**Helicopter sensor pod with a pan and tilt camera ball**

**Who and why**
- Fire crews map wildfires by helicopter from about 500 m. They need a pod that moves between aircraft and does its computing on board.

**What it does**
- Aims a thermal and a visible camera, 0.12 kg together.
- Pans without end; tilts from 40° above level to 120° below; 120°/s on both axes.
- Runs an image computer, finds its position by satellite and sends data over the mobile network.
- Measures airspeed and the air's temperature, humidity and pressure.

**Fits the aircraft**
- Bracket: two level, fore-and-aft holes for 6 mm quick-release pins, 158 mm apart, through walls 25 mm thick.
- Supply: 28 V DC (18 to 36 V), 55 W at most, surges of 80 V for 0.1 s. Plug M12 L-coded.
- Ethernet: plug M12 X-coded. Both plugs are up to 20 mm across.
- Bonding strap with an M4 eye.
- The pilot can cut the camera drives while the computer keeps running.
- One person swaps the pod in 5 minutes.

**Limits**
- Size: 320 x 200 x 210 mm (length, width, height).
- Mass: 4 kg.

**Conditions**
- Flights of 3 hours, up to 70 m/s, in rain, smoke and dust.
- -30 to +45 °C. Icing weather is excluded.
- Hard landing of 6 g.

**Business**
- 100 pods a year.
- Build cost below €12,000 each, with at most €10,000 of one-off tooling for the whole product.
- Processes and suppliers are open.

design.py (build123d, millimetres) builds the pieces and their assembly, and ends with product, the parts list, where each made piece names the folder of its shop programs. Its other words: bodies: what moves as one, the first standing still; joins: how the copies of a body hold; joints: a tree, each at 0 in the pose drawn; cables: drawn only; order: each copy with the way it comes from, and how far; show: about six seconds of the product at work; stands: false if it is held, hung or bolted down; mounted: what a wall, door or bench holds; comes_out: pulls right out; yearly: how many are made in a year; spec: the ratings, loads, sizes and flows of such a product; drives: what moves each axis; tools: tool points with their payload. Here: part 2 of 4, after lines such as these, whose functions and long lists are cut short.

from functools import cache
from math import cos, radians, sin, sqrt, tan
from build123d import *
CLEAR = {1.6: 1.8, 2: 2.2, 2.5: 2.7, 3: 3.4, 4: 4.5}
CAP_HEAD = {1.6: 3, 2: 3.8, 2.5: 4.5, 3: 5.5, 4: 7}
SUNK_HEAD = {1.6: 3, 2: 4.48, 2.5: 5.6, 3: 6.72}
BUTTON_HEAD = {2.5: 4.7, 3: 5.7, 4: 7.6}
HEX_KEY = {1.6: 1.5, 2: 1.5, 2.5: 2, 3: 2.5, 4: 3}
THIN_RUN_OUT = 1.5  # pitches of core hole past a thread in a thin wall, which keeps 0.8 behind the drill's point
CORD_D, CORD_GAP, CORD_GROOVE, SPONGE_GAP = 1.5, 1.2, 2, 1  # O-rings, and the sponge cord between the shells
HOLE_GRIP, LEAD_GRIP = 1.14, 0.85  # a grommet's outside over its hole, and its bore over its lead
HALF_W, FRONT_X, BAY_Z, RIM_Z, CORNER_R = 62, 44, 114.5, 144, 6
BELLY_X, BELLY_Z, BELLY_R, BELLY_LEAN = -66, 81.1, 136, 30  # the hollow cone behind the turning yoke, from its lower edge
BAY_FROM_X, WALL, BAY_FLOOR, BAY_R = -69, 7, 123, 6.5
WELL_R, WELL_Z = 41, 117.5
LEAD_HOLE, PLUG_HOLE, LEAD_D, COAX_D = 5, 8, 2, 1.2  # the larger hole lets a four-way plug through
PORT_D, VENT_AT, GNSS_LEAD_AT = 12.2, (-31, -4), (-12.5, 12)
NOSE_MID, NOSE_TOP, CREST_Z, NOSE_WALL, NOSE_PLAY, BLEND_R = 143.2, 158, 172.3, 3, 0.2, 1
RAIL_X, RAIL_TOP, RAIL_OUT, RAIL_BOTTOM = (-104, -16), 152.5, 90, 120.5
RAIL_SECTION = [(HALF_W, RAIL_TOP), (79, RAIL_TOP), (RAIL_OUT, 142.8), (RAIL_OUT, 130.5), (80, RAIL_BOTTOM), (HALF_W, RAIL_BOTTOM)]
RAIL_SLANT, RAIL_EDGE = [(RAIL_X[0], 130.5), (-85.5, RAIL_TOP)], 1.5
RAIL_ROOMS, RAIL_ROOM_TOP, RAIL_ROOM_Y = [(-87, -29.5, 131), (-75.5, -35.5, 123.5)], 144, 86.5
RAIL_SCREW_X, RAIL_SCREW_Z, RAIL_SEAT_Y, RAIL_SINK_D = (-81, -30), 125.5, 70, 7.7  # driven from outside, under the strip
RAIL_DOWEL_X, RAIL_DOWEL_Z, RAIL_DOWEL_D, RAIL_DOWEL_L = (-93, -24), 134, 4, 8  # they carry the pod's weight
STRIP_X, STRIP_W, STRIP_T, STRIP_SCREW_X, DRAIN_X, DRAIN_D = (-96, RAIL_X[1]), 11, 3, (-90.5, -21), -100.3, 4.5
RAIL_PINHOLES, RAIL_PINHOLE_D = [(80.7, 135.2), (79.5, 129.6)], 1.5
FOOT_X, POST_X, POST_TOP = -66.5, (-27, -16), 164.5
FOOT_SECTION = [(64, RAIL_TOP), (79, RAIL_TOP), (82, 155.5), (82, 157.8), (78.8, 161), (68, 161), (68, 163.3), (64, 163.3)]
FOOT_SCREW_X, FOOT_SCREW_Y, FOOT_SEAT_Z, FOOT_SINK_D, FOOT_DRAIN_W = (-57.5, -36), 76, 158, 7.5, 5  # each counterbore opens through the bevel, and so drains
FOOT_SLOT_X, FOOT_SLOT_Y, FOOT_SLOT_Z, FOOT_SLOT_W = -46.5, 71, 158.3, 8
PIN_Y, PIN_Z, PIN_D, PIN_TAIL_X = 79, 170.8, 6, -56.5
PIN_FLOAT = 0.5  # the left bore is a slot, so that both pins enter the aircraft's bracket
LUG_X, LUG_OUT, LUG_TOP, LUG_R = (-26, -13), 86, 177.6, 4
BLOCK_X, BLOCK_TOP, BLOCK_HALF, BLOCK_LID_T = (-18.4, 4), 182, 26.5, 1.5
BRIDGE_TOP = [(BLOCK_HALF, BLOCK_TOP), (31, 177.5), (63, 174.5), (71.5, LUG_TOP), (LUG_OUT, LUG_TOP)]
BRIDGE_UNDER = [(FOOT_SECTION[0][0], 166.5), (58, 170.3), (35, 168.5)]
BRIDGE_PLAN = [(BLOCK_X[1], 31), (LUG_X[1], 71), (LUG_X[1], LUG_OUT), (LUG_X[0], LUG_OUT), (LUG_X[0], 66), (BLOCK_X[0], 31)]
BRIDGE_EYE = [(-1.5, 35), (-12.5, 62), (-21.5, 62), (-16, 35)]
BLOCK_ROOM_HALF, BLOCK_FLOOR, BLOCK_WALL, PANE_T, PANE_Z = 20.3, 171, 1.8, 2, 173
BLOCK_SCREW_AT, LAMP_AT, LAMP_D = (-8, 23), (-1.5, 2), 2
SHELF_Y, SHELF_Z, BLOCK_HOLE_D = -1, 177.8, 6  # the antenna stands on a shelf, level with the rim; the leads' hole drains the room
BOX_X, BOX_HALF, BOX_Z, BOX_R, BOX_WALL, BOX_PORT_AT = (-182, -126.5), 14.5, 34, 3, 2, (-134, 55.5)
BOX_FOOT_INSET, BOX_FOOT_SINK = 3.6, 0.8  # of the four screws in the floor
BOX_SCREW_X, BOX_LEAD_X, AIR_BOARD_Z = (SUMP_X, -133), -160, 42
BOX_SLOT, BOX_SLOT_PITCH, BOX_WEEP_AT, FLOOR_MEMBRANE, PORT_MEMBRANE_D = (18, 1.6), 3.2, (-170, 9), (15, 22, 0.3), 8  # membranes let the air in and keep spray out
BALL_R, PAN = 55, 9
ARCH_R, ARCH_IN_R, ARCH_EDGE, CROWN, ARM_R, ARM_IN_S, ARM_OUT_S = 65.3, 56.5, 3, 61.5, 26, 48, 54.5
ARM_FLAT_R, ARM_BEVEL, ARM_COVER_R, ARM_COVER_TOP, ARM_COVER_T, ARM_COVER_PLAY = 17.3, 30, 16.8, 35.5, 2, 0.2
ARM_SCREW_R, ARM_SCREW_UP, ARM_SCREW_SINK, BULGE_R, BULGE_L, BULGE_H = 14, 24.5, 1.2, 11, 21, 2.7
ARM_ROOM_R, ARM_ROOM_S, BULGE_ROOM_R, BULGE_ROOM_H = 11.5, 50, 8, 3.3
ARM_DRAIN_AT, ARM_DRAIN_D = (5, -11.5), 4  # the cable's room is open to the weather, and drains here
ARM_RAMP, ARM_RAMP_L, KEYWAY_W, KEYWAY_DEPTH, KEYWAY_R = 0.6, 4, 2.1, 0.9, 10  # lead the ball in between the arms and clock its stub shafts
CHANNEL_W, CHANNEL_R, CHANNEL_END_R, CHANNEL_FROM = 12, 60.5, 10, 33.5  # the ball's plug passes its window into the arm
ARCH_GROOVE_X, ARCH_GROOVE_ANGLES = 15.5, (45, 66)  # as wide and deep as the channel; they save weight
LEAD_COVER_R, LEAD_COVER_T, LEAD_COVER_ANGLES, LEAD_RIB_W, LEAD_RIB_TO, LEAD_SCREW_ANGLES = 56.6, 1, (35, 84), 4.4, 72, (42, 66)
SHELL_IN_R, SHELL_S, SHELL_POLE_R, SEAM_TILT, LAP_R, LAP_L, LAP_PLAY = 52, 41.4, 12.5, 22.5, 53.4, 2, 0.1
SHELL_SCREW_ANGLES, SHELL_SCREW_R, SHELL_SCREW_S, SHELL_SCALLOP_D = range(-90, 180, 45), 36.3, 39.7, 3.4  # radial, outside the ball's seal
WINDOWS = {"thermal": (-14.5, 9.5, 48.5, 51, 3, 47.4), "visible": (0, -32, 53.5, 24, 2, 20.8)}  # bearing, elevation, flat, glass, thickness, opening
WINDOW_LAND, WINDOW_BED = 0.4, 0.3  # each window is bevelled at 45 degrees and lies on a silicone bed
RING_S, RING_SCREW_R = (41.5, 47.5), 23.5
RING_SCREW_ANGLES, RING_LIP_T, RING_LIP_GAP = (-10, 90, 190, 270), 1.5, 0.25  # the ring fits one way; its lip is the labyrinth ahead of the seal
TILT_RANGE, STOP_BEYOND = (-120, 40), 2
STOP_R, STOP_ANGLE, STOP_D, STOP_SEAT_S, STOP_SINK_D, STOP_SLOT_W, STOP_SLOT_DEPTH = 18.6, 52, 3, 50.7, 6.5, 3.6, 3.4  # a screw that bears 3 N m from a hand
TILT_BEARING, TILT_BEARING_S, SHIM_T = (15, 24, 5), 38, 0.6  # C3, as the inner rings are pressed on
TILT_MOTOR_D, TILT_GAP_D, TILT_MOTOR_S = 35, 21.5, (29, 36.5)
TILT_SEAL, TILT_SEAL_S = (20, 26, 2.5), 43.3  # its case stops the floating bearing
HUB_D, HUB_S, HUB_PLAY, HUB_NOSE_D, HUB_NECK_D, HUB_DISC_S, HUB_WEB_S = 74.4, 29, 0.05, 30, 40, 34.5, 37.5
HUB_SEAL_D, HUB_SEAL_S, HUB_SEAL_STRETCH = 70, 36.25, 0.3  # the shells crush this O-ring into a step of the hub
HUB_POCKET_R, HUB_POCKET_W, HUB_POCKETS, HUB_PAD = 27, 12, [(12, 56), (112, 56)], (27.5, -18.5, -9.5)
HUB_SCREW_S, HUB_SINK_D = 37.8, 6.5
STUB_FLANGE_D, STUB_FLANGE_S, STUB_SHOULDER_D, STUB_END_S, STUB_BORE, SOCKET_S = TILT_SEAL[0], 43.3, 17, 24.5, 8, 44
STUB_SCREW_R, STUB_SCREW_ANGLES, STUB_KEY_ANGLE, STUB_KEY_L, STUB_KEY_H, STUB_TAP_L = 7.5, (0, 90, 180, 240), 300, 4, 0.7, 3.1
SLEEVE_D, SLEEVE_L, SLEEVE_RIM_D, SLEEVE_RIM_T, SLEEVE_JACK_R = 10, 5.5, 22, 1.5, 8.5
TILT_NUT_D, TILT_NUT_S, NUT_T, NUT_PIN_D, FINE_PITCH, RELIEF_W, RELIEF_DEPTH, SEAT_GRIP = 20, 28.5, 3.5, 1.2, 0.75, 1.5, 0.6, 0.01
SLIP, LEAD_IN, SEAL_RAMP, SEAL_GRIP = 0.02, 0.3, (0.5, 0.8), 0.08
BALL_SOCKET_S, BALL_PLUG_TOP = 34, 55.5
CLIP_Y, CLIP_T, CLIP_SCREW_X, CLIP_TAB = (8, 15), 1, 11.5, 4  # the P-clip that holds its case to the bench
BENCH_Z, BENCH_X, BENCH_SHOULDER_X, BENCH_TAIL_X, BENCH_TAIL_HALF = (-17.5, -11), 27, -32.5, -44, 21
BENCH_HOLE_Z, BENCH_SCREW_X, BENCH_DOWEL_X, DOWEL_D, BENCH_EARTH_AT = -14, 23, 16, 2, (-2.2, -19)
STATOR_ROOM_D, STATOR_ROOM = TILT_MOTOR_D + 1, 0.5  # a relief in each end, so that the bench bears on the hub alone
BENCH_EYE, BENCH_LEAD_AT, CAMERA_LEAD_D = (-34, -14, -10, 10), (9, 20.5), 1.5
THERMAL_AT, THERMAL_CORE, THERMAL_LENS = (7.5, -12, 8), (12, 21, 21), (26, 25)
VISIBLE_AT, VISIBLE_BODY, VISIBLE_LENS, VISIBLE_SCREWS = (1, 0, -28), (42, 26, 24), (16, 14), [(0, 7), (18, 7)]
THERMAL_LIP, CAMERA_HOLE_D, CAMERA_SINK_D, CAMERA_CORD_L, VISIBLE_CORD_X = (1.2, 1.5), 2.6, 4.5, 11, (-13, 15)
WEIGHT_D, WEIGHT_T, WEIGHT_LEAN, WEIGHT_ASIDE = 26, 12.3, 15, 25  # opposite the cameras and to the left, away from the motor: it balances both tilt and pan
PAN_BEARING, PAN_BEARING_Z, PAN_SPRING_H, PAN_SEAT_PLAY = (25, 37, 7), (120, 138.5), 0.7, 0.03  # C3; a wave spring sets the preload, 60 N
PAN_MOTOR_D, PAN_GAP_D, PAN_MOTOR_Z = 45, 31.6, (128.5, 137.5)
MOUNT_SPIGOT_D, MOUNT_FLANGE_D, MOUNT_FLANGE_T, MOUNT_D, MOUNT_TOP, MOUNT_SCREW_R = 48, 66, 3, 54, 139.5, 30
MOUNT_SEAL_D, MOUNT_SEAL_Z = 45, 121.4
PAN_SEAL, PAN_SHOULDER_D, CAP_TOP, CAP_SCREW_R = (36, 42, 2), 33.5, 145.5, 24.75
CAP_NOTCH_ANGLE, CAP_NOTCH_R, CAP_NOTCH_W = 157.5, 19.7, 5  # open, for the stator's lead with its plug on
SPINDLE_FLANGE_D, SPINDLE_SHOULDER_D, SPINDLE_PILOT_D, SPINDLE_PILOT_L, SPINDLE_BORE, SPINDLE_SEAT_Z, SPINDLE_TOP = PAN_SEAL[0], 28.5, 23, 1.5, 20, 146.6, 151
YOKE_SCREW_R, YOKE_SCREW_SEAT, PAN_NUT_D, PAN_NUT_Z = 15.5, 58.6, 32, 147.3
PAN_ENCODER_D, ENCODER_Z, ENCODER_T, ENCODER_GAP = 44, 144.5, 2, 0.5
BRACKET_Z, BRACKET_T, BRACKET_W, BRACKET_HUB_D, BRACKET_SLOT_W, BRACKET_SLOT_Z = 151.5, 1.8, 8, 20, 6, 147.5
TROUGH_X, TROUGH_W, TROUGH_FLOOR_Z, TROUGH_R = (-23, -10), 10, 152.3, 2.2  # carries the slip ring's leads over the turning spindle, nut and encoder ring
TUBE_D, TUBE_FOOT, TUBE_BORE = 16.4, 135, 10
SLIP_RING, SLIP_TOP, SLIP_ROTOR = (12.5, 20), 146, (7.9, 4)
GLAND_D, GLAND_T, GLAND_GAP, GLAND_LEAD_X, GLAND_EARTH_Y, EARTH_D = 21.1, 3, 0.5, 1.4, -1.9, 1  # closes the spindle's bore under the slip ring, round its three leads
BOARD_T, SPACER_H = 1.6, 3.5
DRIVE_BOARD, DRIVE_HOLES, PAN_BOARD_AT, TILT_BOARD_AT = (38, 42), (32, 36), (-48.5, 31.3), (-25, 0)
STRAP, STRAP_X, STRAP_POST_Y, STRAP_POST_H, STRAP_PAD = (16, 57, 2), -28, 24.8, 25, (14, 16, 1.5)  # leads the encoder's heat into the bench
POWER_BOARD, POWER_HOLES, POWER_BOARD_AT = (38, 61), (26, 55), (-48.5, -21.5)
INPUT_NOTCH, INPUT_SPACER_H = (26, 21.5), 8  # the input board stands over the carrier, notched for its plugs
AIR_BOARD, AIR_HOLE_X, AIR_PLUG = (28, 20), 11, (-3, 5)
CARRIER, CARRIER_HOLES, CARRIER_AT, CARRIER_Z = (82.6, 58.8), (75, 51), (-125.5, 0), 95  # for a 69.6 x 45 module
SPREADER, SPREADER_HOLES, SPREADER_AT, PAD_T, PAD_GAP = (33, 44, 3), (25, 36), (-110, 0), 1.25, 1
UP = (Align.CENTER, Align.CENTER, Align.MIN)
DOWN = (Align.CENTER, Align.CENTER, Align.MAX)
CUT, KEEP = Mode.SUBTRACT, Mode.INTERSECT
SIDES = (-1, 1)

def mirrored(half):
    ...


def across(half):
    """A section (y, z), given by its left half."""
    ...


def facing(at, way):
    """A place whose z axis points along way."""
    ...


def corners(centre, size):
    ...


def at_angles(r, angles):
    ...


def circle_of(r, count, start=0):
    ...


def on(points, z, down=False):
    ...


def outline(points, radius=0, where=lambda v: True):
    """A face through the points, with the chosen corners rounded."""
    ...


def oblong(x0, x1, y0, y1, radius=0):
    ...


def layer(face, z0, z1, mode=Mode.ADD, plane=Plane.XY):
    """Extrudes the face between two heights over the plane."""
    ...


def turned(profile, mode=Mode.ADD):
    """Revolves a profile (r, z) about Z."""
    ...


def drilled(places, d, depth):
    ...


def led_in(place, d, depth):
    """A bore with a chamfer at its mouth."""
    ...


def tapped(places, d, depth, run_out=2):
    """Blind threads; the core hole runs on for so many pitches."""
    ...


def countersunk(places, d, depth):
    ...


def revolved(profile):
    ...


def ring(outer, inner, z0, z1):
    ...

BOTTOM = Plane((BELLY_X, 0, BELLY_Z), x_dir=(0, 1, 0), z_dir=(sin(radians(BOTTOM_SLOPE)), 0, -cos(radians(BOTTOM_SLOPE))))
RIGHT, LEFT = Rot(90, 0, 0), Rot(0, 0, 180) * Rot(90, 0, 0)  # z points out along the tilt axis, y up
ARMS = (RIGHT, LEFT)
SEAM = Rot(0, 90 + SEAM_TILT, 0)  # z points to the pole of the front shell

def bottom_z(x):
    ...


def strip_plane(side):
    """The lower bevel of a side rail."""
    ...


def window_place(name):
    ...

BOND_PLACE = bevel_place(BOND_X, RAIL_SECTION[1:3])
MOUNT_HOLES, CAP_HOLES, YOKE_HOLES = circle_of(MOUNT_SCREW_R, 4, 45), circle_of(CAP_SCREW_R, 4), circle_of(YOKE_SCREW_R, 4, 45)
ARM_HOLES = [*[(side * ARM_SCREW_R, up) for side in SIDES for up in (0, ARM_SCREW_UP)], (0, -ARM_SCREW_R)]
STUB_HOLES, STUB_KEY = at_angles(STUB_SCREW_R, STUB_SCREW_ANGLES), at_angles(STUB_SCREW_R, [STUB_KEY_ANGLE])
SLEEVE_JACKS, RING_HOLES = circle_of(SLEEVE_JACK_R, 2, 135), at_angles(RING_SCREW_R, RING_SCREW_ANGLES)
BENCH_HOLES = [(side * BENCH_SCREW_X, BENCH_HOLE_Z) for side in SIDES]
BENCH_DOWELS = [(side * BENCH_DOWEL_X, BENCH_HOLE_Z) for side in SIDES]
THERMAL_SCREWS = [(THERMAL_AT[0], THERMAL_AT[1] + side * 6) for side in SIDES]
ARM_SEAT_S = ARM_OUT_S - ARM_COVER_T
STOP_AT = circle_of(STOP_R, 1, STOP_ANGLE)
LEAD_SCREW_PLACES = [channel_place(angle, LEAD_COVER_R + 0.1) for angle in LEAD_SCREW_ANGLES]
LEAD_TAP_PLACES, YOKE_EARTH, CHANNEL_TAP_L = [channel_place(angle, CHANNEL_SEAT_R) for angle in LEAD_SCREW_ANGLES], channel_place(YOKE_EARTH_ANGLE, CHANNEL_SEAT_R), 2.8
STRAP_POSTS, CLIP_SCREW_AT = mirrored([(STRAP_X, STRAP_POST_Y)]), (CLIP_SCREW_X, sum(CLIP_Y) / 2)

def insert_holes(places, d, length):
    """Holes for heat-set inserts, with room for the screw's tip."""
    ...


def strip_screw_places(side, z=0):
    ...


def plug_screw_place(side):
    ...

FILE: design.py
def rail_places(xs, z, y, side, way=1):
    """On one side, facing out, or in for way -1."""
    return [facing((x, side * y, z), (0, side * way, 0)) for x in xs]


def rail_pinholes(side):
    return [facing((RAIL_X[1], side * y, z), (1, 0, 0)) for y, z in RAIL_PINHOLES]


def strip_plan(play):
    return outline(mirrored([(STRIP_X[0] - play, STRIP_W / 2 + play), (STRIP_X[1] + 20 * play, STRIP_W / 2 + play)]), 3 + play, lambda v: v.X < STRIP_X[0] + 1)


@cache
def make_side_rail(side):
    with BuildPart() as rail:
        layer(outline(RAIL_SECTION), *RAIL_X, plane=Plane.YZ)
        layer(outline([*RAIL_SLANT, (RAIL_X[0], RAIL_TOP)]), -100, 0, CUT, Plane.XZ)
        layer(outline([(RAIL_X[1] - RAIL_EDGE, RAIL_OUT), (RAIL_X[1], RAIL_OUT - RAIL_EDGE), (RAIL_X[1], RAIL_OUT)]), 100, 180, CUT)
        # pocket that saves weight, closed by the polymer strip
        for x0, x1, z in RAIL_ROOMS:
            layer(oblong(x0, x1, z, RAIL_ROOM_TOP, 4.5), -RAIL_ROOM_Y, 0, CUT, Plane.XZ)
        layer(strip_plan(0.1), -STRIP_T, 1, CUT, strip_plane(1))
        tapped(strip_screw_places(1, -STRIP_T), 3, 6)
        drilled([strip_plane(1).location * Pos(DRAIN_X, 0)], DRAIN_D, 2)
        drilled(rail_places(RAIL_SCREW_X, RAIL_SCREW_Z, RAIL_OUT, 1), RAIL_SINK_D, RAIL_OUT - RAIL_SEAT_Y)
        drilled(rail_places(RAIL_SCREW_X, RAIL_SCREW_Z, RAIL_SEAT_Y, 1), CLEAR[4], RAIL_SEAT_Y - HALF_W)
        drilled(rail_places(RAIL_DOWEL_X, RAIL_DOWEL_Z, HALF_W, 1, -1), RAIL_DOWEL_D + SLIP, RAIL_DOWEL_L / 2 + 1)
        drilled(rail_pinholes(1), RAIL_PINHOLE_D, 2)
        drilled(on([(x, FOOT_SCREW_Y) for x in FOOT_SCREW_X], RAIL_TOP), 3, RAIL_TOP - RAIL_ROOM_TOP + 0.5)
        tapped([plug_screw_place(1)], 3, 7)
        with Locations(plug_screw_place(1)):
            Cone(0, SUNK_HEAD[3] / 2, SUNK_HEAD[3] / 2, align=DOWN, mode=CUT)
        if side < 0:
            mirror(about=Plane.XZ, mode=Mode.REPLACE)
        else:
            tapped([BOND_PLACE], 4, 6.3)
    return rail.part


@cache
def make_rail_cover():
    with BuildPart() as strip:
        layer(strip_plan(0), -STRIP_T, 0)
        countersunk(on([(x, 0) for x in STRIP_SCREW_X], 0), 3, STRIP_T)
    return strip.part


FOOT_SCREWS = [(x, side * FOOT_SCREW_Y) for side in SIDES for x in FOOT_SCREW_X]
PIN_PLACES = [facing((LUG_X[1], side * PIN_Y, PIN_Z), (1, 0, 0)) for side in SIDES]
PANE_X = BLOCK_X[1] - 1 - PANE_T


def bridge_section():
    """The front view, down to the soles of the feet."""
    post = [(LUG_OUT, POST_TOP), (FOOT_SECTION[2][0], POST_TOP), *FOOT_SECTION[2::-1]]
    rounded = (BRIDGE_TOP[1], BRIDGE_TOP[2], BRIDGE_TOP[4], *BRIDGE_UNDER[:2])
    with BuildSketch(mode=Mode.PRIVATE) as section:
        add(outline(across(BRIDGE_TOP + post + BRIDGE_UNDER)))
        fillet([v for v in section.vertices() if any(abs(abs(v.X) - y) + abs(v.Y - z) < 0.1 for y, z in rounded)], LUG_R)
        fillet([v for v in section.vertices() if abs(v.X) > LUG_OUT - 0.1 and v.Y < POST_TOP + 0.1], LUG_R / 2)
    return section.sketch


def pin_slot():
    with BuildSketch(mode=Mode.PRIVATE) as slot:
        with Locations((PIN_Y, PIN_Z)):
            SlotCenterToCenter(2 * PIN_FLOAT, PIN_D + 2 * SLIP)
    return slot.sketch


@cache
def make_bridge():
    """Arch, lugs, posts and feet are one piece, so that no screw is prised by the pod's overhang."""
    outer = FOOT_SECTION[2][0]
    with BuildPart(mode=Mode.PRIVATE) as plan:
        layer(outline(mirrored(BRIDGE_PLAN), 4.5, lambda v: abs(v.X - LUG_X[1]) < 0.1 and abs(v.Y) < LUG_OUT - 1), POST_TOP, 190)
        layer(oblong(*POST_X, -LUG_OUT, LUG_OUT), RAIL_TOP, POST_TOP)
    with BuildPart() as bridge:
        layer(bridge_section(), POST_X[0], BLOCK_X[1], plane=Plane.YZ)
        add(plan.part, mode=KEEP)
        for side in SIDES:
            layer(outline([(x, side * y) for x, y in BRIDGE_EYE], 2.2), 160, 190, CUT)
            layer(outline([(side * y, z) for y, z in FOOT_SECTION]), FOOT_X, POST_X[0], plane=Plane.YZ)
            layer(oblong(FOOT_SLOT_X - FOOT_SLOT_W / 2, FOOT_SLOT_X + FOOT_SLOT_W / 2, side * FOOT_SLOT_Y, side * (outer + 5), 2.5), FOOT_SLOT_Z, POST_TOP, CUT)
            for x in FOOT_SCREW_X:
                layer(oblong(x - FOOT_DRAIN_W / 2, x + FOOT_DRAIN_W / 2, side * FOOT_SCREW_Y, side * outer), FOOT_SEAT_Z, POST_TOP, CUT)
        drilled(on(FOOT_SCREWS, POST_TOP), CLEAR[3], 15)
        drilled(on(FOOT_SCREWS, POST_TOP), FOOT_SINK_D, POST_TOP - FOOT_SEAT_Z)
        # antenna shelf and plug room under the lid, and the opening for the dark pane
        back, half = BLOCK_X[0] + BLOCK_WALL, BLOCK_ROOM_HALF - 1.5
        layer(oblong(back, PANE_X, -half, half, 2.2), SHELF_Z, BLOCK_TOP, CUT)
        layer(oblong(back, PANE_X, SHELF_Y, half, 2.2), BLOCK_FLOOR, BLOCK_TOP, CUT)
        layer(oblong(PANE_X - 4, BLOCK_X[1] + 5, -BLOCK_ROOM_HALF, BLOCK_ROOM_HALF, 2.2), PANE_Z, BLOCK_TOP, CUT)
        drilled(on([GNSS_LEAD_AT], BLOCK_FLOOR), BLOCK_HOLE_D, 5)
        tapped(on(mirrored([BLOCK_SCREW_AT]), BLOCK_TOP), 1.6, 4)
        drilled(PIN_PLACES[:1], PIN_D, 15)  # 6 H7 for a ball-lock pin
        layer(pin_slot(), LUG_X[0], LUG_X[1], CUT, Plane.YZ)
    return bridge.part


@cache
def make_bridge_lid():
    with BuildPart() as lid:
        layer(oblong(*BLOCK_X, 1 - BLOCK_HALF, BLOCK_HALF - 1, 0.8), 0, BLOCK_LID_T)
        countersunk(on(mirrored([BLOCK_SCREW_AT]), BLOCK_LID_T), 1.6, BLOCK_LID_T)
        drilled(on([LAMP_AT], BLOCK_LID_T), LAMP_D, BLOCK_LID_T)
    return lid.part


@cache
def make_bridge_pane():
    with BuildPart() as pane:
        Box(2 * BLOCK_ROOM_HALF - 0.2, BLOCK_TOP - PANE_Z - 0.1, PANE_T, align=(Align.CENTER, Align.MIN, Align.MIN))
    return pane.part


BOX_INSERT_PLACES = [Pos(x, 0, round(bottom_z(x) - 0.5, 1)) for x in BOX_SCREW_X]
AIR_BOARD_AT = (sum(BOX_X) / 2, 0)
AIR_HOLES = [(AIR_BOARD_AT[0] + side * AIR_HOLE_X, 0) for side in SIDES]
BOX_FEET = corners(AIR_BOARD_AT, (BOX_X[1] - BOX_X[0] - 2 * BOX_FOOT_INSET, 2 * (BOX_HALF - BOX_FOOT_INSET)))
BOX_FLOOR_TOP = BOX_Z + BOX_WALL
BOX_PORTS = [facing((BOX_PORT_AT[0], side * BOX_HALF, BOX_PORT_AT[1]), (0, side, 0)) for side in SIDES]


@cache
def make_lower_box():
    with BuildPart() as box:
        layer(oblong(*BOX_X, -BOX_HALF, BOX_HALF, BOX_R), BOX_FLOOR_TOP, BELLY_Z)
        layer(oblong(BOX_X[0] + BOX_WALL, BOX_X[1] - BOX_WALL, BOX_WALL - BOX_HALF, BOX_HALF - BOX_WALL, 1), BOX_Z, BELLY_Z, CUT)
        with Locations(*on([(x, 0) for x in BOX_SCREW_X], BOX_FLOOR_TOP)):
            Cylinder(5, 45, align=UP)
        with Locations(*on(BOX_FEET, BOX_FLOOR_TOP)):
            Cylinder(2.4, 8, align=UP)
        split(bisect_by=BOTTOM, keep=Keep.TOP)
        drilled([place * Pos(0, 0, 2) for place in BOX_INSERT_PLACES], 4, 2)
        insert_holes(BOX_INSERT_PLACES, 3, 5)
        drilled(on(BOX_FEET, BOX_FLOOR_TOP, True), 1.7, 6)
        drilled(BOX_PORTS, 3, BOX_WALL + 0.5)
    return box.part


@cache
def make_box_floor():
    """Carries the air board."""
    with BuildPart() as floor:
        layer(oblong(*BOX_X, -BOX_HALF, BOX_HALF, BOX_R), BOX_Z, BOX_FLOOR_TOP)
        fillet(floor.edges().group_by(Axis.Z)[0], 0.4)
        with Locations(*on(AIR_HOLES, AIR_BOARD_Z)):
            Cylinder(3, AIR_BOARD_Z - BOX_FLOOR_TOP, align=DOWN)
        insert_holes(on(AIR_HOLES, AIR_BOARD_Z), 2, 3)
        drilled(on(BOX_FEET, BOX_FLOOR_TOP), 2.5, BOX_WALL)
        drilled(on(BOX_FEET, BOX_Z, True), 4.7, BOX_FOOT_SINK)
        # a weep hole for dew, and the vent slots
        drilled(on([BOX_WEEP_AT], BOX_FLOOR_TOP), 1, BOX_WALL)
        with BuildSketch(Plane.XY.offset(BOX_Z)):
            with Locations(AIR_BOARD_AT):
                with GridLocations(BOX_SLOT_PITCH, 0, 4, 1):
                    SlotOverall(*BOX_SLOT, rotation=90)
        extrude(amount=BOX_WALL, mode=CUT)
    return floor.part


# ================================================================ yoke
def arm_plan(r, top, corner=0):
    """Round below the tilt axis, straight above it."""
    with BuildSketch(mode=Mode.PRIVATE) as plan:
        Circle(r)
        add(outline([(-r, 0), (r, 0), (r, top), (-r, top)], corner, lambda v: v.Y > 1))
    return plan.sketch


def bulge_plan(r):
    with BuildSketch(mode=Mode.PRIVATE) as plan:
        with Locations((0, BULGE_L / 2)):
            SlotCenterToCenter(BULGE_L, 2 * r, rotation=90)
    return plan.sketch


def arch_grooves():
    """The cable channel, on both sides so that the arms weigh the same, and the grooves beside it: x, first and last angle."""
    low, high = ARCH_GROOVE_ANGLES
    return [(0, CHANNEL_FROM, 180 - CHANNEL_FROM), *[(side * ARCH_GROOVE_X, *angles) for side in SIDES for angles in ((low, high), (180 - high, 180 - low))]]

@cache
def make_yoke():
    bevel_s = ARM_OUT_S - (ARM_R - ARM_FLAT_R) * tan(radians(ARM_BEVEL))
    with BuildSketch(mode=Mode.PRIVATE) as gap:
        Circle(ARCH_IN_R)
        add(oblong(-ARM_IN_S, ARM_IN_S, 0, 70), mode=KEEP)
        add(oblong(-ARM_IN_S, ARM_IN_S, -40, 0))
        fillet([v for v in gap.vertices() if v.Y > 10], 8)
    with BuildPart(mode=Mode.PRIVATE) as bevel:
        layer(oblong(-40, 40, -40, 80), bevel_s, ARM_OUT_S + 1)
        extrude(Pos(0, 0, bevel_s) * arm_plan(ARM_R, 150), amount=ARM_OUT_S - bevel_s + 1, taper=90 - ARM_BEVEL, mode=CUT)
    with BuildPart(mode=Mode.PRIVATE) as way_in:
        (key_x, key_y), = STUB_KEY
        layer(outline([(-ARM_R, ARM_IN_S), (ARM_RAMP_L - ARM_R, ARM_IN_S), (-ARM_R, ARM_IN_S + ARM_RAMP)]), -ARM_R, ARM_R, plane=Plane.YZ)
        with BuildSketch(Plane.YZ.offset(key_x)):
            with Locations(((key_y + DOWEL_D / 2 - 2 * ARM_R) / 2, ARM_IN_S + KEYWAY_DEPTH - KEYWAY_R)):
                SlotCenterToCenter(key_y + DOWEL_D / 2 + 2 * ARM_R, 2 * KEYWAY_R)
        extrude(amount=KEYWAY_W / 2, both=True)
    with BuildPart() as yoke:
        Cylinder(ARCH_R, 2 * ARM_R, rotation=(0, 90, 0))
        chamfer(yoke.edges().filter_by(GeomType.CIRCLE), ARCH_EDGE)
        layer(arm_plan(ARM_R, CROWN), -ARM_OUT_S, ARM_OUT_S, KEEP, Plane.XZ)
        layer(gap.sketch, -40, 40, CUT, Plane.YZ)
        for x, first, last in arch_grooves():
            with BuildSketch(Plane.YZ.offset(x)):
                with BuildLine(mode=Mode.PRIVATE) as way:
                    CenterArc((0, 0), CHANNEL_R - CHANNEL_END_R, first, last - first)
                SlotArc(way.edge(), 2 * CHANNEL_END_R)
            extrude(amount=CHANNEL_W / 2, both=True, mode=CUT)
        tapped(LEAD_TAP_PLACES, 1.6, CHANNEL_TAP_L, THIN_RUN_OUT)
        tapped([YOKE_EARTH], 2, CHANNEL_TAP_L, THIN_RUN_OUT)
        for arm in ARMS:
            add(arm * bevel.part, mode=CUT)
            layer(arm_plan(ARM_COVER_R + ARM_COVER_PLAY, ARM_COVER_TOP + ARM_COVER_PLAY, 2.2), ARM_SEAT_S, 60, CUT, Plane(arm))
            layer(bulge_plan(ARM_ROOM_R), ARM_ROOM_S, 60, CUT, Plane(arm))
            led_in(arm * Pos(0, 0, ARM_ROOM_S), SLEEVE_D, 3)
            drilled([arm * place for place in on(STUB_HOLES, ARM_ROOM_S)], CLEAR[2], 3)
            drilled([arm * place for place in on(ARM_HOLES, ARM_SEAT_S)], 1.6, 5)
            drilled([arm * Pos(*ARM_DRAIN_AT, ARM_SEAT_S)], ARM_DRAIN_D, 5)
            add(arm * way_in.part, mode=CUT)
        drilled([RIGHT * place for place in on(STOP_AT, ARM_SEAT_S)], STOP_SINK_D, ARM_SEAT_S - STOP_SEAT_S)
        drilled([RIGHT * place for place in on(STOP_AT, ARM_SEAT_S)], STOP_D, 5)
        led_in(Pos(0, 0, CROWN), SPINDLE_PILOT_D, 8)
        drilled(on(YOKE_HOLES, CROWN), CLEAR[2.5], 8)
        drilled(on(YOKE_HOLES, YOKE_SCREW_SEAT), 5, 6)
    return yoke.part


@cache
def make_lead_cover():
    """Closes the left half of the channel, flush with the arch; a lead lies on each side of its rib."""
    first, last = LEAD_COVER_ANGLES
    with BuildPart() as cover:
        for width, top, end in ((CHANNEL_W - 2 * NOSE_PLAY, LEAD_COVER_R + LEAD_COVER_T, last), (LEAD_RIB_W, CHANNEL_R, LEAD_RIB_TO)):
            revolve(Rot(first, 0, 0) * oblong(-width / 2, width / 2, LEAD_COVER_R, top), Axis.X, end - first)
        countersunk(LEAD_SCREW_PLACES, 1.6, CHANNEL_R - LEAD_COVER_R)
    return cover.part


@cache
def make_arm_cover():
    with BuildPart() as cover:
        layer(arm_plan(ARM_COVER_R, ARM_COVER_TOP, 2), 0, ARM_COVER_T)
        extrude(Pos(0, 0, ARM_COVER_T) * bulge_plan(BULGE_R), amount=BULGE_H, taper=45)
        layer(bulge_plan(BULGE_ROOM_R), 0, BULGE_ROOM_H, CUT)
        drilled(on(ARM_HOLES, ARM_COVER_T), CLEAR[1.6], ARM_COVER_T)
        drilled(on(ARM_HOLES, ARM_COVER_T), 3.3, ARM_SCREW_SINK)
    return cover.part


# ================================================================ ball
SHELL_POLE_Z = sqrt(SHELL_IN_R**2 - SHELL_POLE_R**2)  # the flat inside each pole
RING_LIP_D = STUB_FLANGE_D + 2 * RING_LIP_GAP


def radial(angle, r):
    """On the ring of shell screws, in the frame of a hub, facing out."""
    (x, y), = at_angles(1, [angle])
    return facing((r * x, r * y, SHELL_SCREW_S), (x, y, 0))


def shell_screw_places(front):
    """The screws of one shell, in the turret's frame: at each angle the right one, then the left."""
    places = [place for angle in SHELL_SCREW_ANGLES for place in (RIGHT * radial(angle, SHELL_SCREW_R), LEFT * radial(180 - angle, SHELL_SCREW_R))]
    return [place for place in places if ((SEAM.inverse() * place).position.Z > 0) == front]


def bevelled_edge(name, inside=0):
    """The rim of a window's seat (r, z), or of what lies this far inside it."""
    *_, d, thickness, _ = WINDOWS[name]
    r, land = d / 2 - inside, WINDOW_LAND - inside * tan(radians(22.5))
    return [(r, 0), (r, -land), (r + land - thickness, -thickness)]


def shell_frame(front):
    return SEAM if front else SEAM * Rot(0, 180, 0)


@cache
def make_shell(front):
    """Half of the ball, its pole on +z. The front half has the tongue of the lap joint, the rear half the rebate with the cord."""
    own = shell_frame(front).inverse()
    with BuildPart() as shell:
        Sphere(BALL_R, arc_size1=0, align=None)
        with BuildPart(mode=CUT):
            Sphere(SHELL_IN_R, arc_size1=0, align=None)
            split(bisect_by=Plane.XY.offset(SHELL_POLE_Z), keep=Keep.BOTTOM)
        if front:
            add(ring(2 * LAP_R, 2 * SHELL_IN_R, -LAP_L, 0))
        else:
            Cylinder(LAP_R + LAP_PLAY, LAP_L + SPONGE_GAP, align=UP, mode=CUT)
        Box(200, 2 * SHELL_S, 200, mode=KEEP)
        screws = [own * place for place in shell_screw_places(front)]
        drilled(screws, CLEAR[1.6], 6)
        drilled([place * Pos(0, 0, 6) for place in screws], SHELL_SCALLOP_D, 6)
        for name, (*_, glass, thickness, opening) in WINDOWS.items() if front else ():
            place = own * window_place(name)
            drilled([place * Pos(0, 0, 10)], 2 * glass, 10)
            drilled([place], opening, 6)
            add(place * revolved([(0, 0), *bevelled_edge(name), (0, -thickness)]), mode=CUT)
    return shell.part


@cache
def make_side_ring():
    low, high = TILT_RANGE
    with BuildPart() as cap:
        Sphere(BALL_R)
        layer(oblong(-60, 60, -60, 60), *RING_S, KEEP)
        Cylinder(sqrt(BALL_R**2 - (RING_S[0] + LEAD_IN)**2), 200, mode=KEEP)
        drilled([Pos(0, 0, RING_S[1] - RING_LIP_T)], HUB_NOSE_D, 10)
        drilled([Pos(0, 0, RING_S[1])], RING_LIP_D, 10)
        countersunk(on(RING_HOLES, RING_S[1]), 2, 10)
        # the stop pin of the right arm runs in this slot
        with BuildSketch(Plane.XY.offset(RING_S[1])):
            with BuildLine(mode=Mode.PRIVATE) as way:
                CenterArc((0, 0), STOP_R, STOP_ANGLE - high - STOP_BEYOND, high - low + 2 * STOP_BEYOND)
            SlotArc(way.edge(), STOP_SLOT_W)
        extrude(amount=-STOP_SLOT_DEPTH, mode=CUT)
    return cap.part


# ================================================================ tilt joint, along z from the centre of the ball
TILT_BEARING_TOP, HUB_TOP = TILT_BEARING_S + TILT_BEARING[2], TILT_SEAL_S + TILT_SEAL[2]
HUB_R, HUB_STEP_R, HUB_NOSE_R = SHELL_IN_R - HUB_PLAY, (HUB_SEAL_D + HUB_SEAL_STRETCH) / 2, (HUB_NOSE_D - SLIP) / 2
HUB_STEP = [(HUB_STEP_R, sqrt(HUB_R**2 - HUB_STEP_R**2)), (HUB_STEP_R, HUB_SEAL_S), (HUB_D / 2, HUB_SEAL_S)]
HUB_NOSE = [(HUB_NOSE_R - LEAD_IN, HUB_TOP), (HUB_NOSE_R, HUB_TOP - LEAD_IN), (HUB_NOSE_R, RING_S[0]), (sqrt(HUB_R**2 - RING_S[0]**2), RING_S[0])]
TILT_SEAT_R = (TILT_BEARING[1] + SLIP) / 2  # 24 G7 for the 6802: bonded on the right, floating on the left
HUB_BEARING_BORE = [(TILT_SEAL[1] / 2 + LEAD_IN, HUB_TOP), (TILT_SEAL[1] / 2, HUB_TOP - LEAD_IN), (TILT_SEAL[1] / 2, TILT_SEAL_S), (TILT_SEAT_R + LEAD_IN, TILT_SEAL_S),
                    (TILT_SEAT_R, TILT_SEAL_S - LEAD_IN), (TILT_SEAT_R, TILT_BEARING_S - SHIM_T), (TILT_GAP_D / 2, TILT_BEARING_S - SHIM_T)]
HUB_MOTOR_BORE = [(TILT_MOTOR_D / 2 + LEAD_IN, HUB_S), (TILT_MOTOR_D / 2, HUB_S + LEAD_IN), (TILT_MOTOR_D / 2, TILT_MOTOR_S[1]), (TILT_GAP_D / 2, TILT_MOTOR_S[1])]
HUB_SHELL_ANGLES = sorted({turn % 360 for angle in SHELL_SCREW_ANGLES for turn in (angle, 180 - angle)})  # one hub serves both sides
HUB_SHELL_PLACES, HUB_SHELL_TAP_L, RING_TAP_L = [radial(angle, HUB_STEP_R) for angle in HUB_SHELL_ANGLES], 7.5, 4.6


def hub_neck():
    """What is left of the hub's inner side: the stator's sleeve and the pad for the bench."""
    half, low, top = HUB_PAD
    with BuildSketch(mode=Mode.PRIVATE) as neck:
        Circle(HUB_NECK_D / 2)
        add(oblong(-half, half, low, top, 2))
        fillet([v for v in neck.vertices() if abs(v.Y - top) < 0.01 and abs(v.X) < HUB_NECK_D / 2], 4.2)
    return neck.sketch


@cache
def make_tilt_hub():
    """Every hole that the weather reaches is blind, but those of the two bench screws, which have bonded seals."""
    with BuildPart() as hub:
        with BuildSketch(Plane.XZ):
            with BuildLine():
                Polyline(*HUB_STEP, (HUB_D / 2, HUB_S), *HUB_MOTOR_BORE, *HUB_BEARING_BORE[::-1], *HUB_NOSE)
                RadiusArc(HUB_NOSE[-1], HUB_STEP[0], HUB_R)
            make_face()
        revolve(axis=Axis.Z)
        with BuildSketch(Plane.XY.offset(HUB_S)):
            Circle(HUB_D)
            add(hub_neck(), mode=CUT)
        extrude(amount=HUB_DISC_S - HUB_S, mode=CUT)
        with BuildSketch(Plane.XY.offset(HUB_S)):
            for start, size in HUB_POCKETS:
                with BuildLine(mode=Mode.PRIVATE) as way:
                    CenterArc((0, 0), HUB_POCKET_R, start, size)
                SlotArc(way.edge(), HUB_POCKET_W)
        extrude(amount=HUB_WEB_S - HUB_S, mode=CUT)
        tapped(HUB_SHELL_PLACES, 1.6, HUB_SHELL_TAP_L)
        tapped(on(RING_HOLES, RING_S[0]), 2, RING_TAP_L)
        drilled(on(BENCH_HOLES, RING_S[0]), CLEAR[2.5], 15)
        drilled(on(BENCH_HOLES, RING_S[0]), HUB_SINK_D, RING_S[0] - HUB_SCREW_S)
        drilled(on(BENCH_DOWELS, HUB_S, True), DOWEL_D + SLIP, 5)  # slides onto the dowels, which are fast in the bench
    return hub.part


def threaded_end(d, end, seat, way):
    """From the end of a shaft: chamfer, fine thread and relief, up to where the bearing seat begins."""
    r = d / 2
    return [(r - RELIEF_DEPTH, end), (r, end + way * RELIEF_DEPTH), (r, seat - way * RELIEF_W), (r - RELIEF_DEPTH, seat - way * RELIEF_W), (r - RELIEF_DEPTH, seat), (r + SEAT_GRIP / 2, seat)]


STUB_SEAT_S = TILT_NUT_S + 1.1
STUB_OUTSIDE = [*threaded_end(TILT_BEARING[0], STUB_END_S, STUB_SEAT_S, 1), ((TILT_BEARING[0] + SEAT_GRIP) / 2, TILT_BEARING_TOP), (STUB_SHOULDER_D / 2, TILT_BEARING_TOP),
                (STUB_SHOULDER_D / 2, STUB_FLANGE_S), (STUB_FLANGE_D / 2, STUB_FLANGE_S), (STUB_FLANGE_D / 2, ARM_IN_S - SEAL_RAMP[1]), (STUB_FLANGE_D / 2 - SEAL_RAMP[0], ARM_IN_S)]
SLEEVE_R, SLEEVE_TOP = (SLEEVE_D - SLIP) / 2, ARM_ROOM_S + SLEEVE_RIM_T  # slides into the 10 H7 of arm and stub
STUB_SOCKET = [(SLEEVE_D / 2 + LEAD_IN, ARM_IN_S), (SLEEVE_D / 2, ARM_IN_S - LEAD_IN), (SLEEVE_D / 2, SOCKET_S), (STUB_BORE / 2, SOCKET_S)]
SLEEVE_OUTSIDE = [(SLEEVE_R - LEAD_IN, ARM_ROOM_S - SLEEVE_L), (SLEEVE_R, ARM_ROOM_S - SLEEVE_L + LEAD_IN), (SLEEVE_R, ARM_ROOM_S),
                  (SLEEVE_RIM_D / 2, ARM_ROOM_S), (SLEEVE_RIM_D / 2, SLEEVE_TOP)]


@cache
def make_stub_shaft():
    with BuildPart() as stub:
        turned([(STUB_BORE / 2, STUB_END_S), *STUB_OUTSIDE, *STUB_SOCKET])
        tapped(on(STUB_HOLES, ARM_IN_S), 2, STUB_TAP_L, THIN_RUN_OUT)
        drilled(on(STUB_KEY, ARM_IN_S), DOWEL_D, STUB_KEY_L - STUB_KEY_H)
    return stub.part


@cache
def make_pivot_sleeve():
    """Two stub screws, put into the threads of its rim, jack it out."""
    with BuildPart() as sleeve:
        turned([(STUB_BORE / 2, SLEEVE_OUTSIDE[0][1]), *SLEEVE_OUTSIDE, (STUB_BORE / 2, SLEEVE_TOP)])
        countersunk(on(STUB_HOLES, SLEEVE_TOP), 2, SLEEVE_RIM_T)
        drilled(on(SLEEVE_JACKS, SLEEVE_TOP), 2, SLEEVE_RIM_T)
    return sleeve.part


def nut_outside(d, nose):
    return [(nose / 2, 0), (nose / 2, 0.5), (d / 2, 0.5), (d / 2, NUT_T)]


def nut_pins(bore, d):
    return circle_of((bore + d) / 4, 2)


def ring_nut(bore, d, nose):
    """Bears on z = 0 with its nose; turned by a pin spanner."""
    with BuildPart() as nut:
        turned([(bore / 2, 0), *nut_outside(d, nose), (bore / 2, NUT_T)])
        drilled(on(nut_pins(bore, d), NUT_T), NUT_PIN_D, 2)
    return nut.part


@cache
def make_tilt_nut():
    return ring_nut(TILT_BEARING[0], TILT_NUT_D, TILT_NUT_D - 2)


@cache
def make_optical_bench():
    low, top = BENCH_Z
    x, (lip_w, lip_h), (right, left) = THERMAL_AT[0], THERMAL_LIP, THERMAL_CHANNEL
    ends = lambda points: [arm * place for arm in ARMS for place in on(points, HUB_S)]
    with BuildPart() as bench:
        layer(outline(mirrored([(BENCH_TAIL_X, BENCH_TAIL_HALF), (BENCH_SHOULDER_X, BENCH_TAIL_HALF), (BENCH_SHOULDER_X, HUB_S), (BENCH_X, HUB_S)]), 3.2, lambda v: abs(v.Y) < HUB_S - 1), low, top)
        layer(oblong(x - THERMAL_CORE[0] / 2, x + THERMAL_CORE[0] / 2 - 0.5, right - lip_w, left + lip_w), top, THERMAL_SEAT + lip_h)
        layer(oblong(CLIP_SCREW_X - CLIP_TAB, CLIP_SCREW_X + CLIP_TAB, *CLIP_Y), top, CLIP_SEAT)
        layer(oblong(-BENCH_X, BENCH_X, *THERMAL_CHANNEL), THERMAL_SEAT, THERMAL_SEAT + lip_h, CUT)
        layer(oblong(BENCH_TAIL_X, BENCH_X, *VISIBLE_CHANNEL), low, VISIBLE_SEAT, CUT)
        layer(oblong(*BENCH_EYE, 3.2), low, top, CUT)
        drilled(on([BENCH_LEAD_AT], top), PLUG_HOLE, top - low)
        drilled(ends([(0, 0)]), STATOR_ROOM_D, STATOR_ROOM)
        tapped(ends(BENCH_HOLES), 2.5, 7.5)
        drilled(ends(BENCH_DOWELS), DOWEL_D, 5)
        drilled(on([*corners(TILT_BOARD_AT, DRIVE_HOLES), BENCH_EARTH_AT], top), 2, top - low)
        drilled(on(STRAP_POSTS, top) + on([CLIP_SCREW_AT], CLIP_SEAT), 3, CLIP_SEAT - low)
        drilled(on(VISIBLE_SCREWS + THERMAL_SCREWS, low, True), CAMERA_HOLE_D, 20)
        drilled(on(THERMAL_SCREWS, low, True), CAMERA_SINK_D, THERMAL_SCREW_Z - low)
    return bench.part


THERMAL_SEAT, VISIBLE_SEAT = THERMAL_AT[2] - THERMAL_CORE[2] / 2, VISIBLE_AT[2] + VISIBLE_BODY[2] / 2
THERMAL_SCREW_Z, CLIP_SEAT = VISIBLE_SEAT + 2.2, -SLIP_RING[0] / 2 - CLIP_T
THERMAL_CHANNEL = (THERMAL_AT[1] - THERMAL_CORE[1] / 2, THERMAL_AT[1] + THERMAL_CORE[1] / 2 + CORD_GAP)
VISIBLE_CHANNEL = (-VISIBLE_BODY[1] / 2 - CORD_GAP, VISIBLE_BODY[1] / 2)
WEIGHT_RIM = (WEIGHT_D / 2, sqrt(HUB_R**2 - WEIGHT_D**2 / 4))


@cache
def make_trim_weight():
    """Its dome lies in the rear shell."""
    with BuildPart() as weight:
        with BuildSketch(Plane.XZ):
            with BuildLine():
                Polyline((0, HUB_R), (0, HUB_R - WEIGHT_T), (WEIGHT_D / 2, HUB_R - WEIGHT_T), WEIGHT_RIM)
                RadiusArc((0, HUB_R), WEIGHT_RIM, HUB_R)
            make_face()
        revolve(axis=Axis.Z)
    return weight.part


# ================================================================ pan joint
CROWN_Z = BALL_R + CROWN
PAN_BEARING_TOPS = [z + PAN_BEARING[2] for z in PAN_BEARING_Z]
PAN_SEAT_R = (PAN_BEARING[1] + PAN_SEAT_PLAY) / 2  # 37 F7 for the 6805, still free at -40 C: the lower one floats, the upper is bonded
PAN_SPRING_TOP = PAN_BEARING_TOPS[0] + PAN_SPRING_H
MOUNT_FLANGE_TOP = BAY_FLOOR + MOUNT_FLANGE_T
MOUNT_SPIGOT = [((MOUNT_SPIGOT_D - SLIP) / 2 - LEAD_IN, WELL_Z), ((MOUNT_SPIGOT_D - SLIP) / 2, WELL_Z + LEAD_IN), ((MOUNT_SPIGOT_D - SLIP) / 2, BAY_FLOOR), (MOUNT_FLANGE_D / 2, BAY_FLOOR), (MOUNT_FLANGE_D / 2, MOUNT_FLANGE_TOP)]
MOUNT_BARREL = [(MOUNT_D / 2, MOUNT_TOP), (MOUNT_D / 2, MOUNT_FLANGE_TOP), (MOUNT_FLANGE_D / 2, MOUNT_FLANGE_TOP)]
PAN_SEAL_TOP = WELL_Z + PAN_SEAL[2]
MOUNT_BEARING_BORE = [(PAN_SEAL[1] / 2 + LEAD_IN, WELL_Z), (PAN_SEAL[1] / 2, WELL_Z + LEAD_IN), (PAN_SEAL[1] / 2, PAN_SEAL_TOP), (PAN_SEAT_R + LEAD_IN, PAN_SEAL_TOP),
                      (PAN_SEAT_R, PAN_SEAL_TOP + LEAD_IN), (PAN_SEAT_R, PAN_SPRING_TOP), (PAN_SHOULDER_D / 2, PAN_SPRING_TOP)]
MOUNT_MOTOR_BORE = [(PAN_MOTOR_D / 2 + LEAD_IN, MOUNT_TOP), (PAN_MOTOR_D / 2, MOUNT_TOP - LEAD_IN), (PAN_MOTOR_D / 2, PAN_MOTOR_Z[0]), (PAN_SHOULDER_D / 2, PAN_MOTOR_Z[0])]
CAP_OUTSIDE = [((PAN_MOTOR_D - SLIP) / 2 - LEAD_IN, PAN_MOTOR_Z[1] + 0.1), ((PAN_MOTOR_D - SLIP) / 2, PAN_MOTOR_Z[1] + 0.1 + LEAD_IN), ((PAN_MOTOR_D - SLIP) / 2, MOUNT_TOP), (MOUNT_D / 2, MOUNT_TOP), (MOUNT_D / 2, CAP_TOP)]
CAP_BORE = [(PAN_ENCODER_D / 2 + LEAD_IN, CAP_TOP), (PAN_ENCODER_D / 2, CAP_TOP - LEAD_IN), (PAN_ENCODER_D / 2, ENCODER_Z), (PAN_SEAT_R + LEAD_IN, ENCODER_Z), (PAN_SEAT_R, ENCODER_Z - LEAD_IN),
            (PAN_SEAT_R, PAN_BEARING_Z[1]), (PAN_SHOULDER_D / 2, PAN_BEARING_Z[1]), (PAN_SHOULDER_D / 2, CAP_OUTSIDE[0][1])]
SPINDLE_OUTSIDE = [*threaded_end(PAN_BEARING[0], SPINDLE_TOP, SPINDLE_SEAT_Z, -1), ((PAN_BEARING[0] + SEAT_GRIP) / 2, PAN_BEARING_Z[0]), (SPINDLE_SHOULDER_D / 2, PAN_BEARING_Z[0]),
                   (SPINDLE_SHOULDER_D / 2, PAN_BEARING_Z[0] - LEAD_IN), (SPINDLE_FLANGE_D / 2, PAN_BEARING_Z[0] - LEAD_IN),
                   (SPINDLE_FLANGE_D / 2, CROWN_Z + SEAL_RAMP[1]), (SPINDLE_FLANGE_D / 2 - SEAL_RAMP[0], CROWN_Z)]
SPINDLE_PILOT = [((SPINDLE_PILOT_D - SLIP) / 2 - LEAD_IN, CROWN_Z - SPINDLE_PILOT_L), ((SPINDLE_PILOT_D - SLIP) / 2, CROWN_Z - SPINDLE_PILOT_L + LEAD_IN), ((SPINDLE_PILOT_D - SLIP) / 2, CROWN_Z)]


@cache
def make_pan_mount():
    """Turret flange: four M3 on a 60 circle."""
    with BuildPart() as mount:
        turned([*MOUNT_SPIGOT, *MOUNT_BARREL[1::-1], *MOUNT_MOTOR_BORE, *MOUNT_BEARING_BORE[::-1]])
        add(ring(MOUNT_SPIGOT_D, MOUNT_SPIGOT_D - 2 * CORD_GAP, MOUNT_SEAL_Z - CORD_GROOVE / 2, MOUNT_SEAL_Z + CORD_GROOVE / 2), mode=CUT)
        drilled(on(MOUNT_HOLES, MOUNT_FLANGE_TOP), CLEAR[3], MOUNT_FLANGE_T)
        tapped(on(CAP_HOLES, MOUNT_TOP), 2, 6)
    return mount.part


def open_slot(start, width, angle):
    """Runs outward from the radius start."""
    return Rot(0, 0, angle) * oblong(start, MOUNT_D, -width / 2, width / 2, width / 2 - 0.3)


@cache
def make_pan_cap():
    with BuildPart() as cap:
        turned([*CAP_OUTSIDE, *CAP_BORE])
        layer(open_slot(CAP_NOTCH_R, CAP_NOTCH_W, CAP_NOTCH_ANGLE), PAN_MOTOR_Z[1], CAP_TOP, CUT)
        drilled(on(CAP_HOLES, CAP_TOP), CLEAR[2], CAP_TOP - MOUNT_TOP)
    return cap.part


@cache
def make_pan_spindle():
    with BuildPart() as spindle:
        turned([(SPINDLE_BORE / 2, SPINDLE_TOP), *SPINDLE_OUTSIDE, *SPINDLE_PILOT[::-1], (SPINDLE_BORE / 2, SPINDLE_PILOT[0][1])])
        drilled(on(YOKE_HOLES, CROWN_Z, True), 2.5, 4)
    return spindle.part


@cache
def make_pan_nut():
    return ring_nut(PAN_BEARING[0], PAN_NUT_D, SPINDLE_SHOULDER_D)


BRACKET_TOP, TUBE_SEAT_D = BRACKET_Z + BRACKET_T, SLIP_RING[0] + 2 * SLIP


def bracket_plan():
    with BuildSketch(mode=Mode.PRIVATE) as plan:
        Circle(BRACKET_HUB_D / 2)
        SlotCenterToCenter(2 * CAP_SCREW_R, BRACKET_W, rotation=90)
        add(oblong(TROUGH_X[0], 0, -TROUGH_W / 2, TROUGH_W / 2))
        fillet([v for v in plan.vertices() if 1 < abs(v.Y) < BRACKET_HUB_D / 2 and v.X > TROUGH_X[0] + 1], 5.5)
    return plan.sketch


def lead_slot():
    """From the tube's bore to the floor of the trough."""
    return oblong(TROUGH_X[1], 0, -BRACKET_SLOT_W / 2, BRACKET_SLOT_W / 2, TROUGH_R)


@cache
def make_slip_ring_bracket():
    """A bar with a tube that holds the capsule low in the spindle; the leads turn above it and leave by a trough at the rear."""
    with BuildPart() as bracket:
        layer(bracket_plan(), BRACKET_Z, BRACKET_TOP)
        with Locations((0, 0, TUBE_FOOT)):
            Cylinder(TUBE_D / 2, BRACKET_Z - TUBE_FOOT, align=UP)
        led_in(Location((0, 0, TUBE_FOOT), (180, 0, 0)), TUBE_SEAT_D, SLIP_TOP - TUBE_FOOT)
        drilled([Pos(0, 0, BRACKET_TOP)], TUBE_BORE, BRACKET_TOP - SLIP_TOP)
        layer(lead_slot(), BRACKET_SLOT_Z, BRACKET_TOP, CUT)
        layer(open_slot(0, BRACKET_SLOT_W, 180), TROUGH_FLOOR_Z, BRACKET_TOP, CUT)
        countersunk(on(CAP_HOLES[1::2], BRACKET_TOP), 2, BRACKET_T)
    return bracket.part


# ================================================================ boards, heat spreader and heat strap
def bare_board(size, holes):
    with BuildPart() as board:
        layer(oblong(-size[0] / 2, size[0] / 2, -size[1] / 2, size[1] / 2, 2), 0, BOARD_T)
        drilled(on(holes, BOARD_T), CLEAR[2], BOARD_T)
    return board.part


def make_drive_board():
    return bare_board(DRIVE_BOARD, corners((0, 0), DRIVE_HOLES))


def make_power_board():
    return bare_board(POWER_BOARD, corners((0, 0), POWER_HOLES))


def make_input_board():
    x, y = CARRIER[0] / 2, CARRIER[1] / 2
    with BuildPart() as board:
        layer(outline(mirrored([(-x, y), (x, y), (x, INPUT_NOTCH[1]), INPUT_NOTCH]), 2), 0, BOARD_T)
        drilled(on(corners((0, 0), CARRIER_HOLES), BOARD_T), CLEAR[2.5], BOARD_T)
    return board.part


def make_air_board():
    return bare_board(AIR_BOARD, [(side * AIR_HOLE_X, 0) for side in SIDES])


def make_heat_spreader():
    with BuildPart() as spreader:
        Box(*SPREADER, align=UP)
        countersunk(on(corners((0, 0), SPREADER_HOLES), SPREADER[2]), 2.5, SPREADER[2])
    return spreader.part


def make_heat_strap():
    width, length, thickness = STRAP
    with BuildPart() as strap:
        layer(oblong(-width / 2, width / 2, -length / 2, length / 2, 4), 0, thickness)
        drilled(on(mirrored([(0, STRAP_POST_Y)]), thickness), CLEAR[3], thickness)
    return strap.part


# ================================================================ bought parts
def screw(d, length, head, top, key, shank_from=0):
    """head: its profile (r, z), from the shank outward and up."""
    tip = 0.12 * d
    with BuildPart() as part:
        turned([(0, -length), (d / 2 - tip, -length), (d / 2, tip - length), (d / 2, shank_from), *head, (0, top)])
        with BuildSketch(Plane.XY.offset(top)):
            RegularPolygon(key / 2, 6, major_radius=False)
        extrude(amount=-0.4 * d, mode=CUT)
    return part.part


@cache
def cap_screw(d, length):
    r = CAP_HEAD[d] / 2
    return screw(d, length, [(r, 0), (r, 0.9 * d), (r - 0.08 * d, d)], d, HEX_KEY[d])


@cache
def button_screw(d, length):
    r, top = BUTTON_HEAD[d] / 2, 0.55 * d
    return screw(d, length, [(r, 0), (r, 0.15 * top), (0.9 * r, 0.42 * top), (0.68 * r, 0.76 * top), (0.41 * r, top)], top, 0.62 * d)


@cache
def tapping_screw(d, length):
    return screw(d, length, [(0.95 * d, 0), (0.95 * d, 0.48 * d), (0.64 * d, 0.83 * d)], 0.83 * d, 0.6 * d)


@cache
def sunk_screw(d, length):
    r = SUNK_HEAD[d] / 2
    return screw(d, length, [(r, 0)], 0, 0.65 * d, d / 2 - r)


@cache
def insert(d, length):
    return ring(d + 1, d, -length, 0)


@cache
def dowel(d, length):
    with BuildPart() as pin:
        Cylinder(d / 2, length, align=UP)
        chamfer(pin.edges().filter_by(GeomType.CIRCLE), d / 10)
    return pin.part


def o_ring(bore):
    with BuildPart() as seal:
        Torus((bore + CORD_D) / 2, CORD_D / 2)
    return seal.part


def seam_cord():
    """From one side face of the rear shell to the other."""
    with BuildPart() as cord:
        Torus(SHELL_IN_R + CORD_D / 2, CORD_D / 2, major_angle=180, rotation=(0, 0, -90), align=None)
        Box(200, 2 * SHELL_S, 10, mode=KEEP)
    return cord.part

@cache
def bearing_ring(size, outer):
    d, big, width = size
    split_d = round(d + 0.32 * (big - d), 1)
    return ring(big, split_d + 0.5, 0, width) if outer else ring(split_d, d, 0, width)


def block(size, holes=(), d=0):
    with BuildPart() as part:
        Box(*size, align=UP)
        if holes:
            drilled(on(holes, size[2]), d, size[2])
    return part.part


def sleeved_rotor(bore, collar, d, ends, magnets):
    """A magnet ring on a steel sleeve, which stands on the bearing's inner ring."""
    steps = [(collar / 2, ends[0]), (collar / 2, magnets[0]), (d / 2, magnets[0]), (d / 2, magnets[1]), (collar / 2, magnets[1]), (collar / 2, ends[1])]
    return revolved([(bore / 2 + SLIP, ends[0]), *steps, (bore / 2 + SLIP, ends[1])])


def pan_encoder_ring():
    """A magnet ring on a dished hub, which the spindle centres and the nut clamps on the bearing."""
    bore, foot, track = PAN_BEARING[0] / 2 + SLIP / 2, PAN_BEARING_TOPS[1], ENCODER_Z + ENCODER_T + ENCODER_GAP
    hub, dish = SPINDLE_SHOULDER_D / 2, PAN_NUT_D / 2 + 0.5
    return revolved([(bore, foot), (hub, foot), (hub, foot + 0.6), (dish + 1, foot + 0.6), (dish + 1, track), (PAN_ENCODER_D / 2, track),
                     (PAN_ENCODER_D / 2, track + ENCODER_T), (dish, track + ENCODER_T), (dish, PAN_NUT_Z), (bore, PAN_NUT_Z)])


def lip_seal(size, foot):
    d, outside, width = size
    return ring(outside + SEAL_GRIP, d, foot, foot + width)


def stator(d, gap_d, ends):
    """Twelve wound teeth, potted in their ring."""
    with BuildPart() as part:
        add(ring(d - 2 * SLIP, gap_d, *ends))
        with BuildSketch(Plane.XY.offset(ends[0])):
            with PolarLocations(gap_d / 2, 12):
                Rectangle((d - gap_d) / 2, 1)
        extrude(amount=ends[1] - ends[0], mode=CUT)
    return part.part


@cache
def grommet(hole, length, lead, ways=(0,)):
    r = HOLE_GRIP * hole / 2
    with BuildPart() as part:
        turned([(0, -length), (r, -length), (r, 0), (r + 0.6, 0), (r + 0.6, 1), (0, 1)])
        drilled(on([(0, y) for y in ways], 1), LEAD_GRIP * lead, length + 1)
    return part.part


def spindle_gland():
    with BuildPart() as gland:
        Cylinder(GLAND_D / 2, GLAND_T, align=DOWN)
        drilled(on([(side * GLAND_LEAD_X, 0) for side in SIDES], 0), LEAD_GRIP * LEAD_D, GLAND_T)
        drilled(on([(0, GLAND_EARTH_Y)], 0), LEAD_GRIP * EARTH_D, GLAND_T)
    return gland.part


@cache
def slip_ring(case):
    """The case stands on z = 0, and its rotor hangs below."""
    d, length = SLIP_RING
    return revolved([(0, 0), (d / 2, 0), (d / 2, length), (0, length)]) if case else ring(SLIP_ROTOR[0], 5, -SLIP_ROTOR[1], 0)


def p_clip():
    with BuildPart() as clip:
        with BuildSketch(Plane.XZ.offset(-CLIP_Y[1])):
            Circle(SLIP_RING[0] / 2 + CLIP_T)
            add(oblong(0, CLIP_SCREW_X + CLIP_TAB, CLIP_SEAT, CLIP_SEAT + 2 * CLIP_T))
            Circle(SLIP_RING[0] / 2, mode=CUT)
        extrude(amount=CLIP_Y[1] - CLIP_Y[0])
        drilled(on([CLIP_SCREW_AT], CLIP_SEAT + 2 * CLIP_T), CLEAR[3], 2 * CLIP_T)
    return clip.part


def camera_cord():
    with BuildPart() as cord:
        Cylinder(CORD_D / 2, CAMERA_CORD_L, rotation=(0, 90, 0))
    return cord.part


def ball_socket():
    r = (STUB_BORE - 2 * SLIP) / 2
    return revolved([(0, BALL_SOCKET_S), (r, BALL_SOCKET_S), (r, SOCKET_S), (r - 1, SOCKET_S), (r - 1, SOCKET_S - 5), (0, SOCKET_S - 5)])
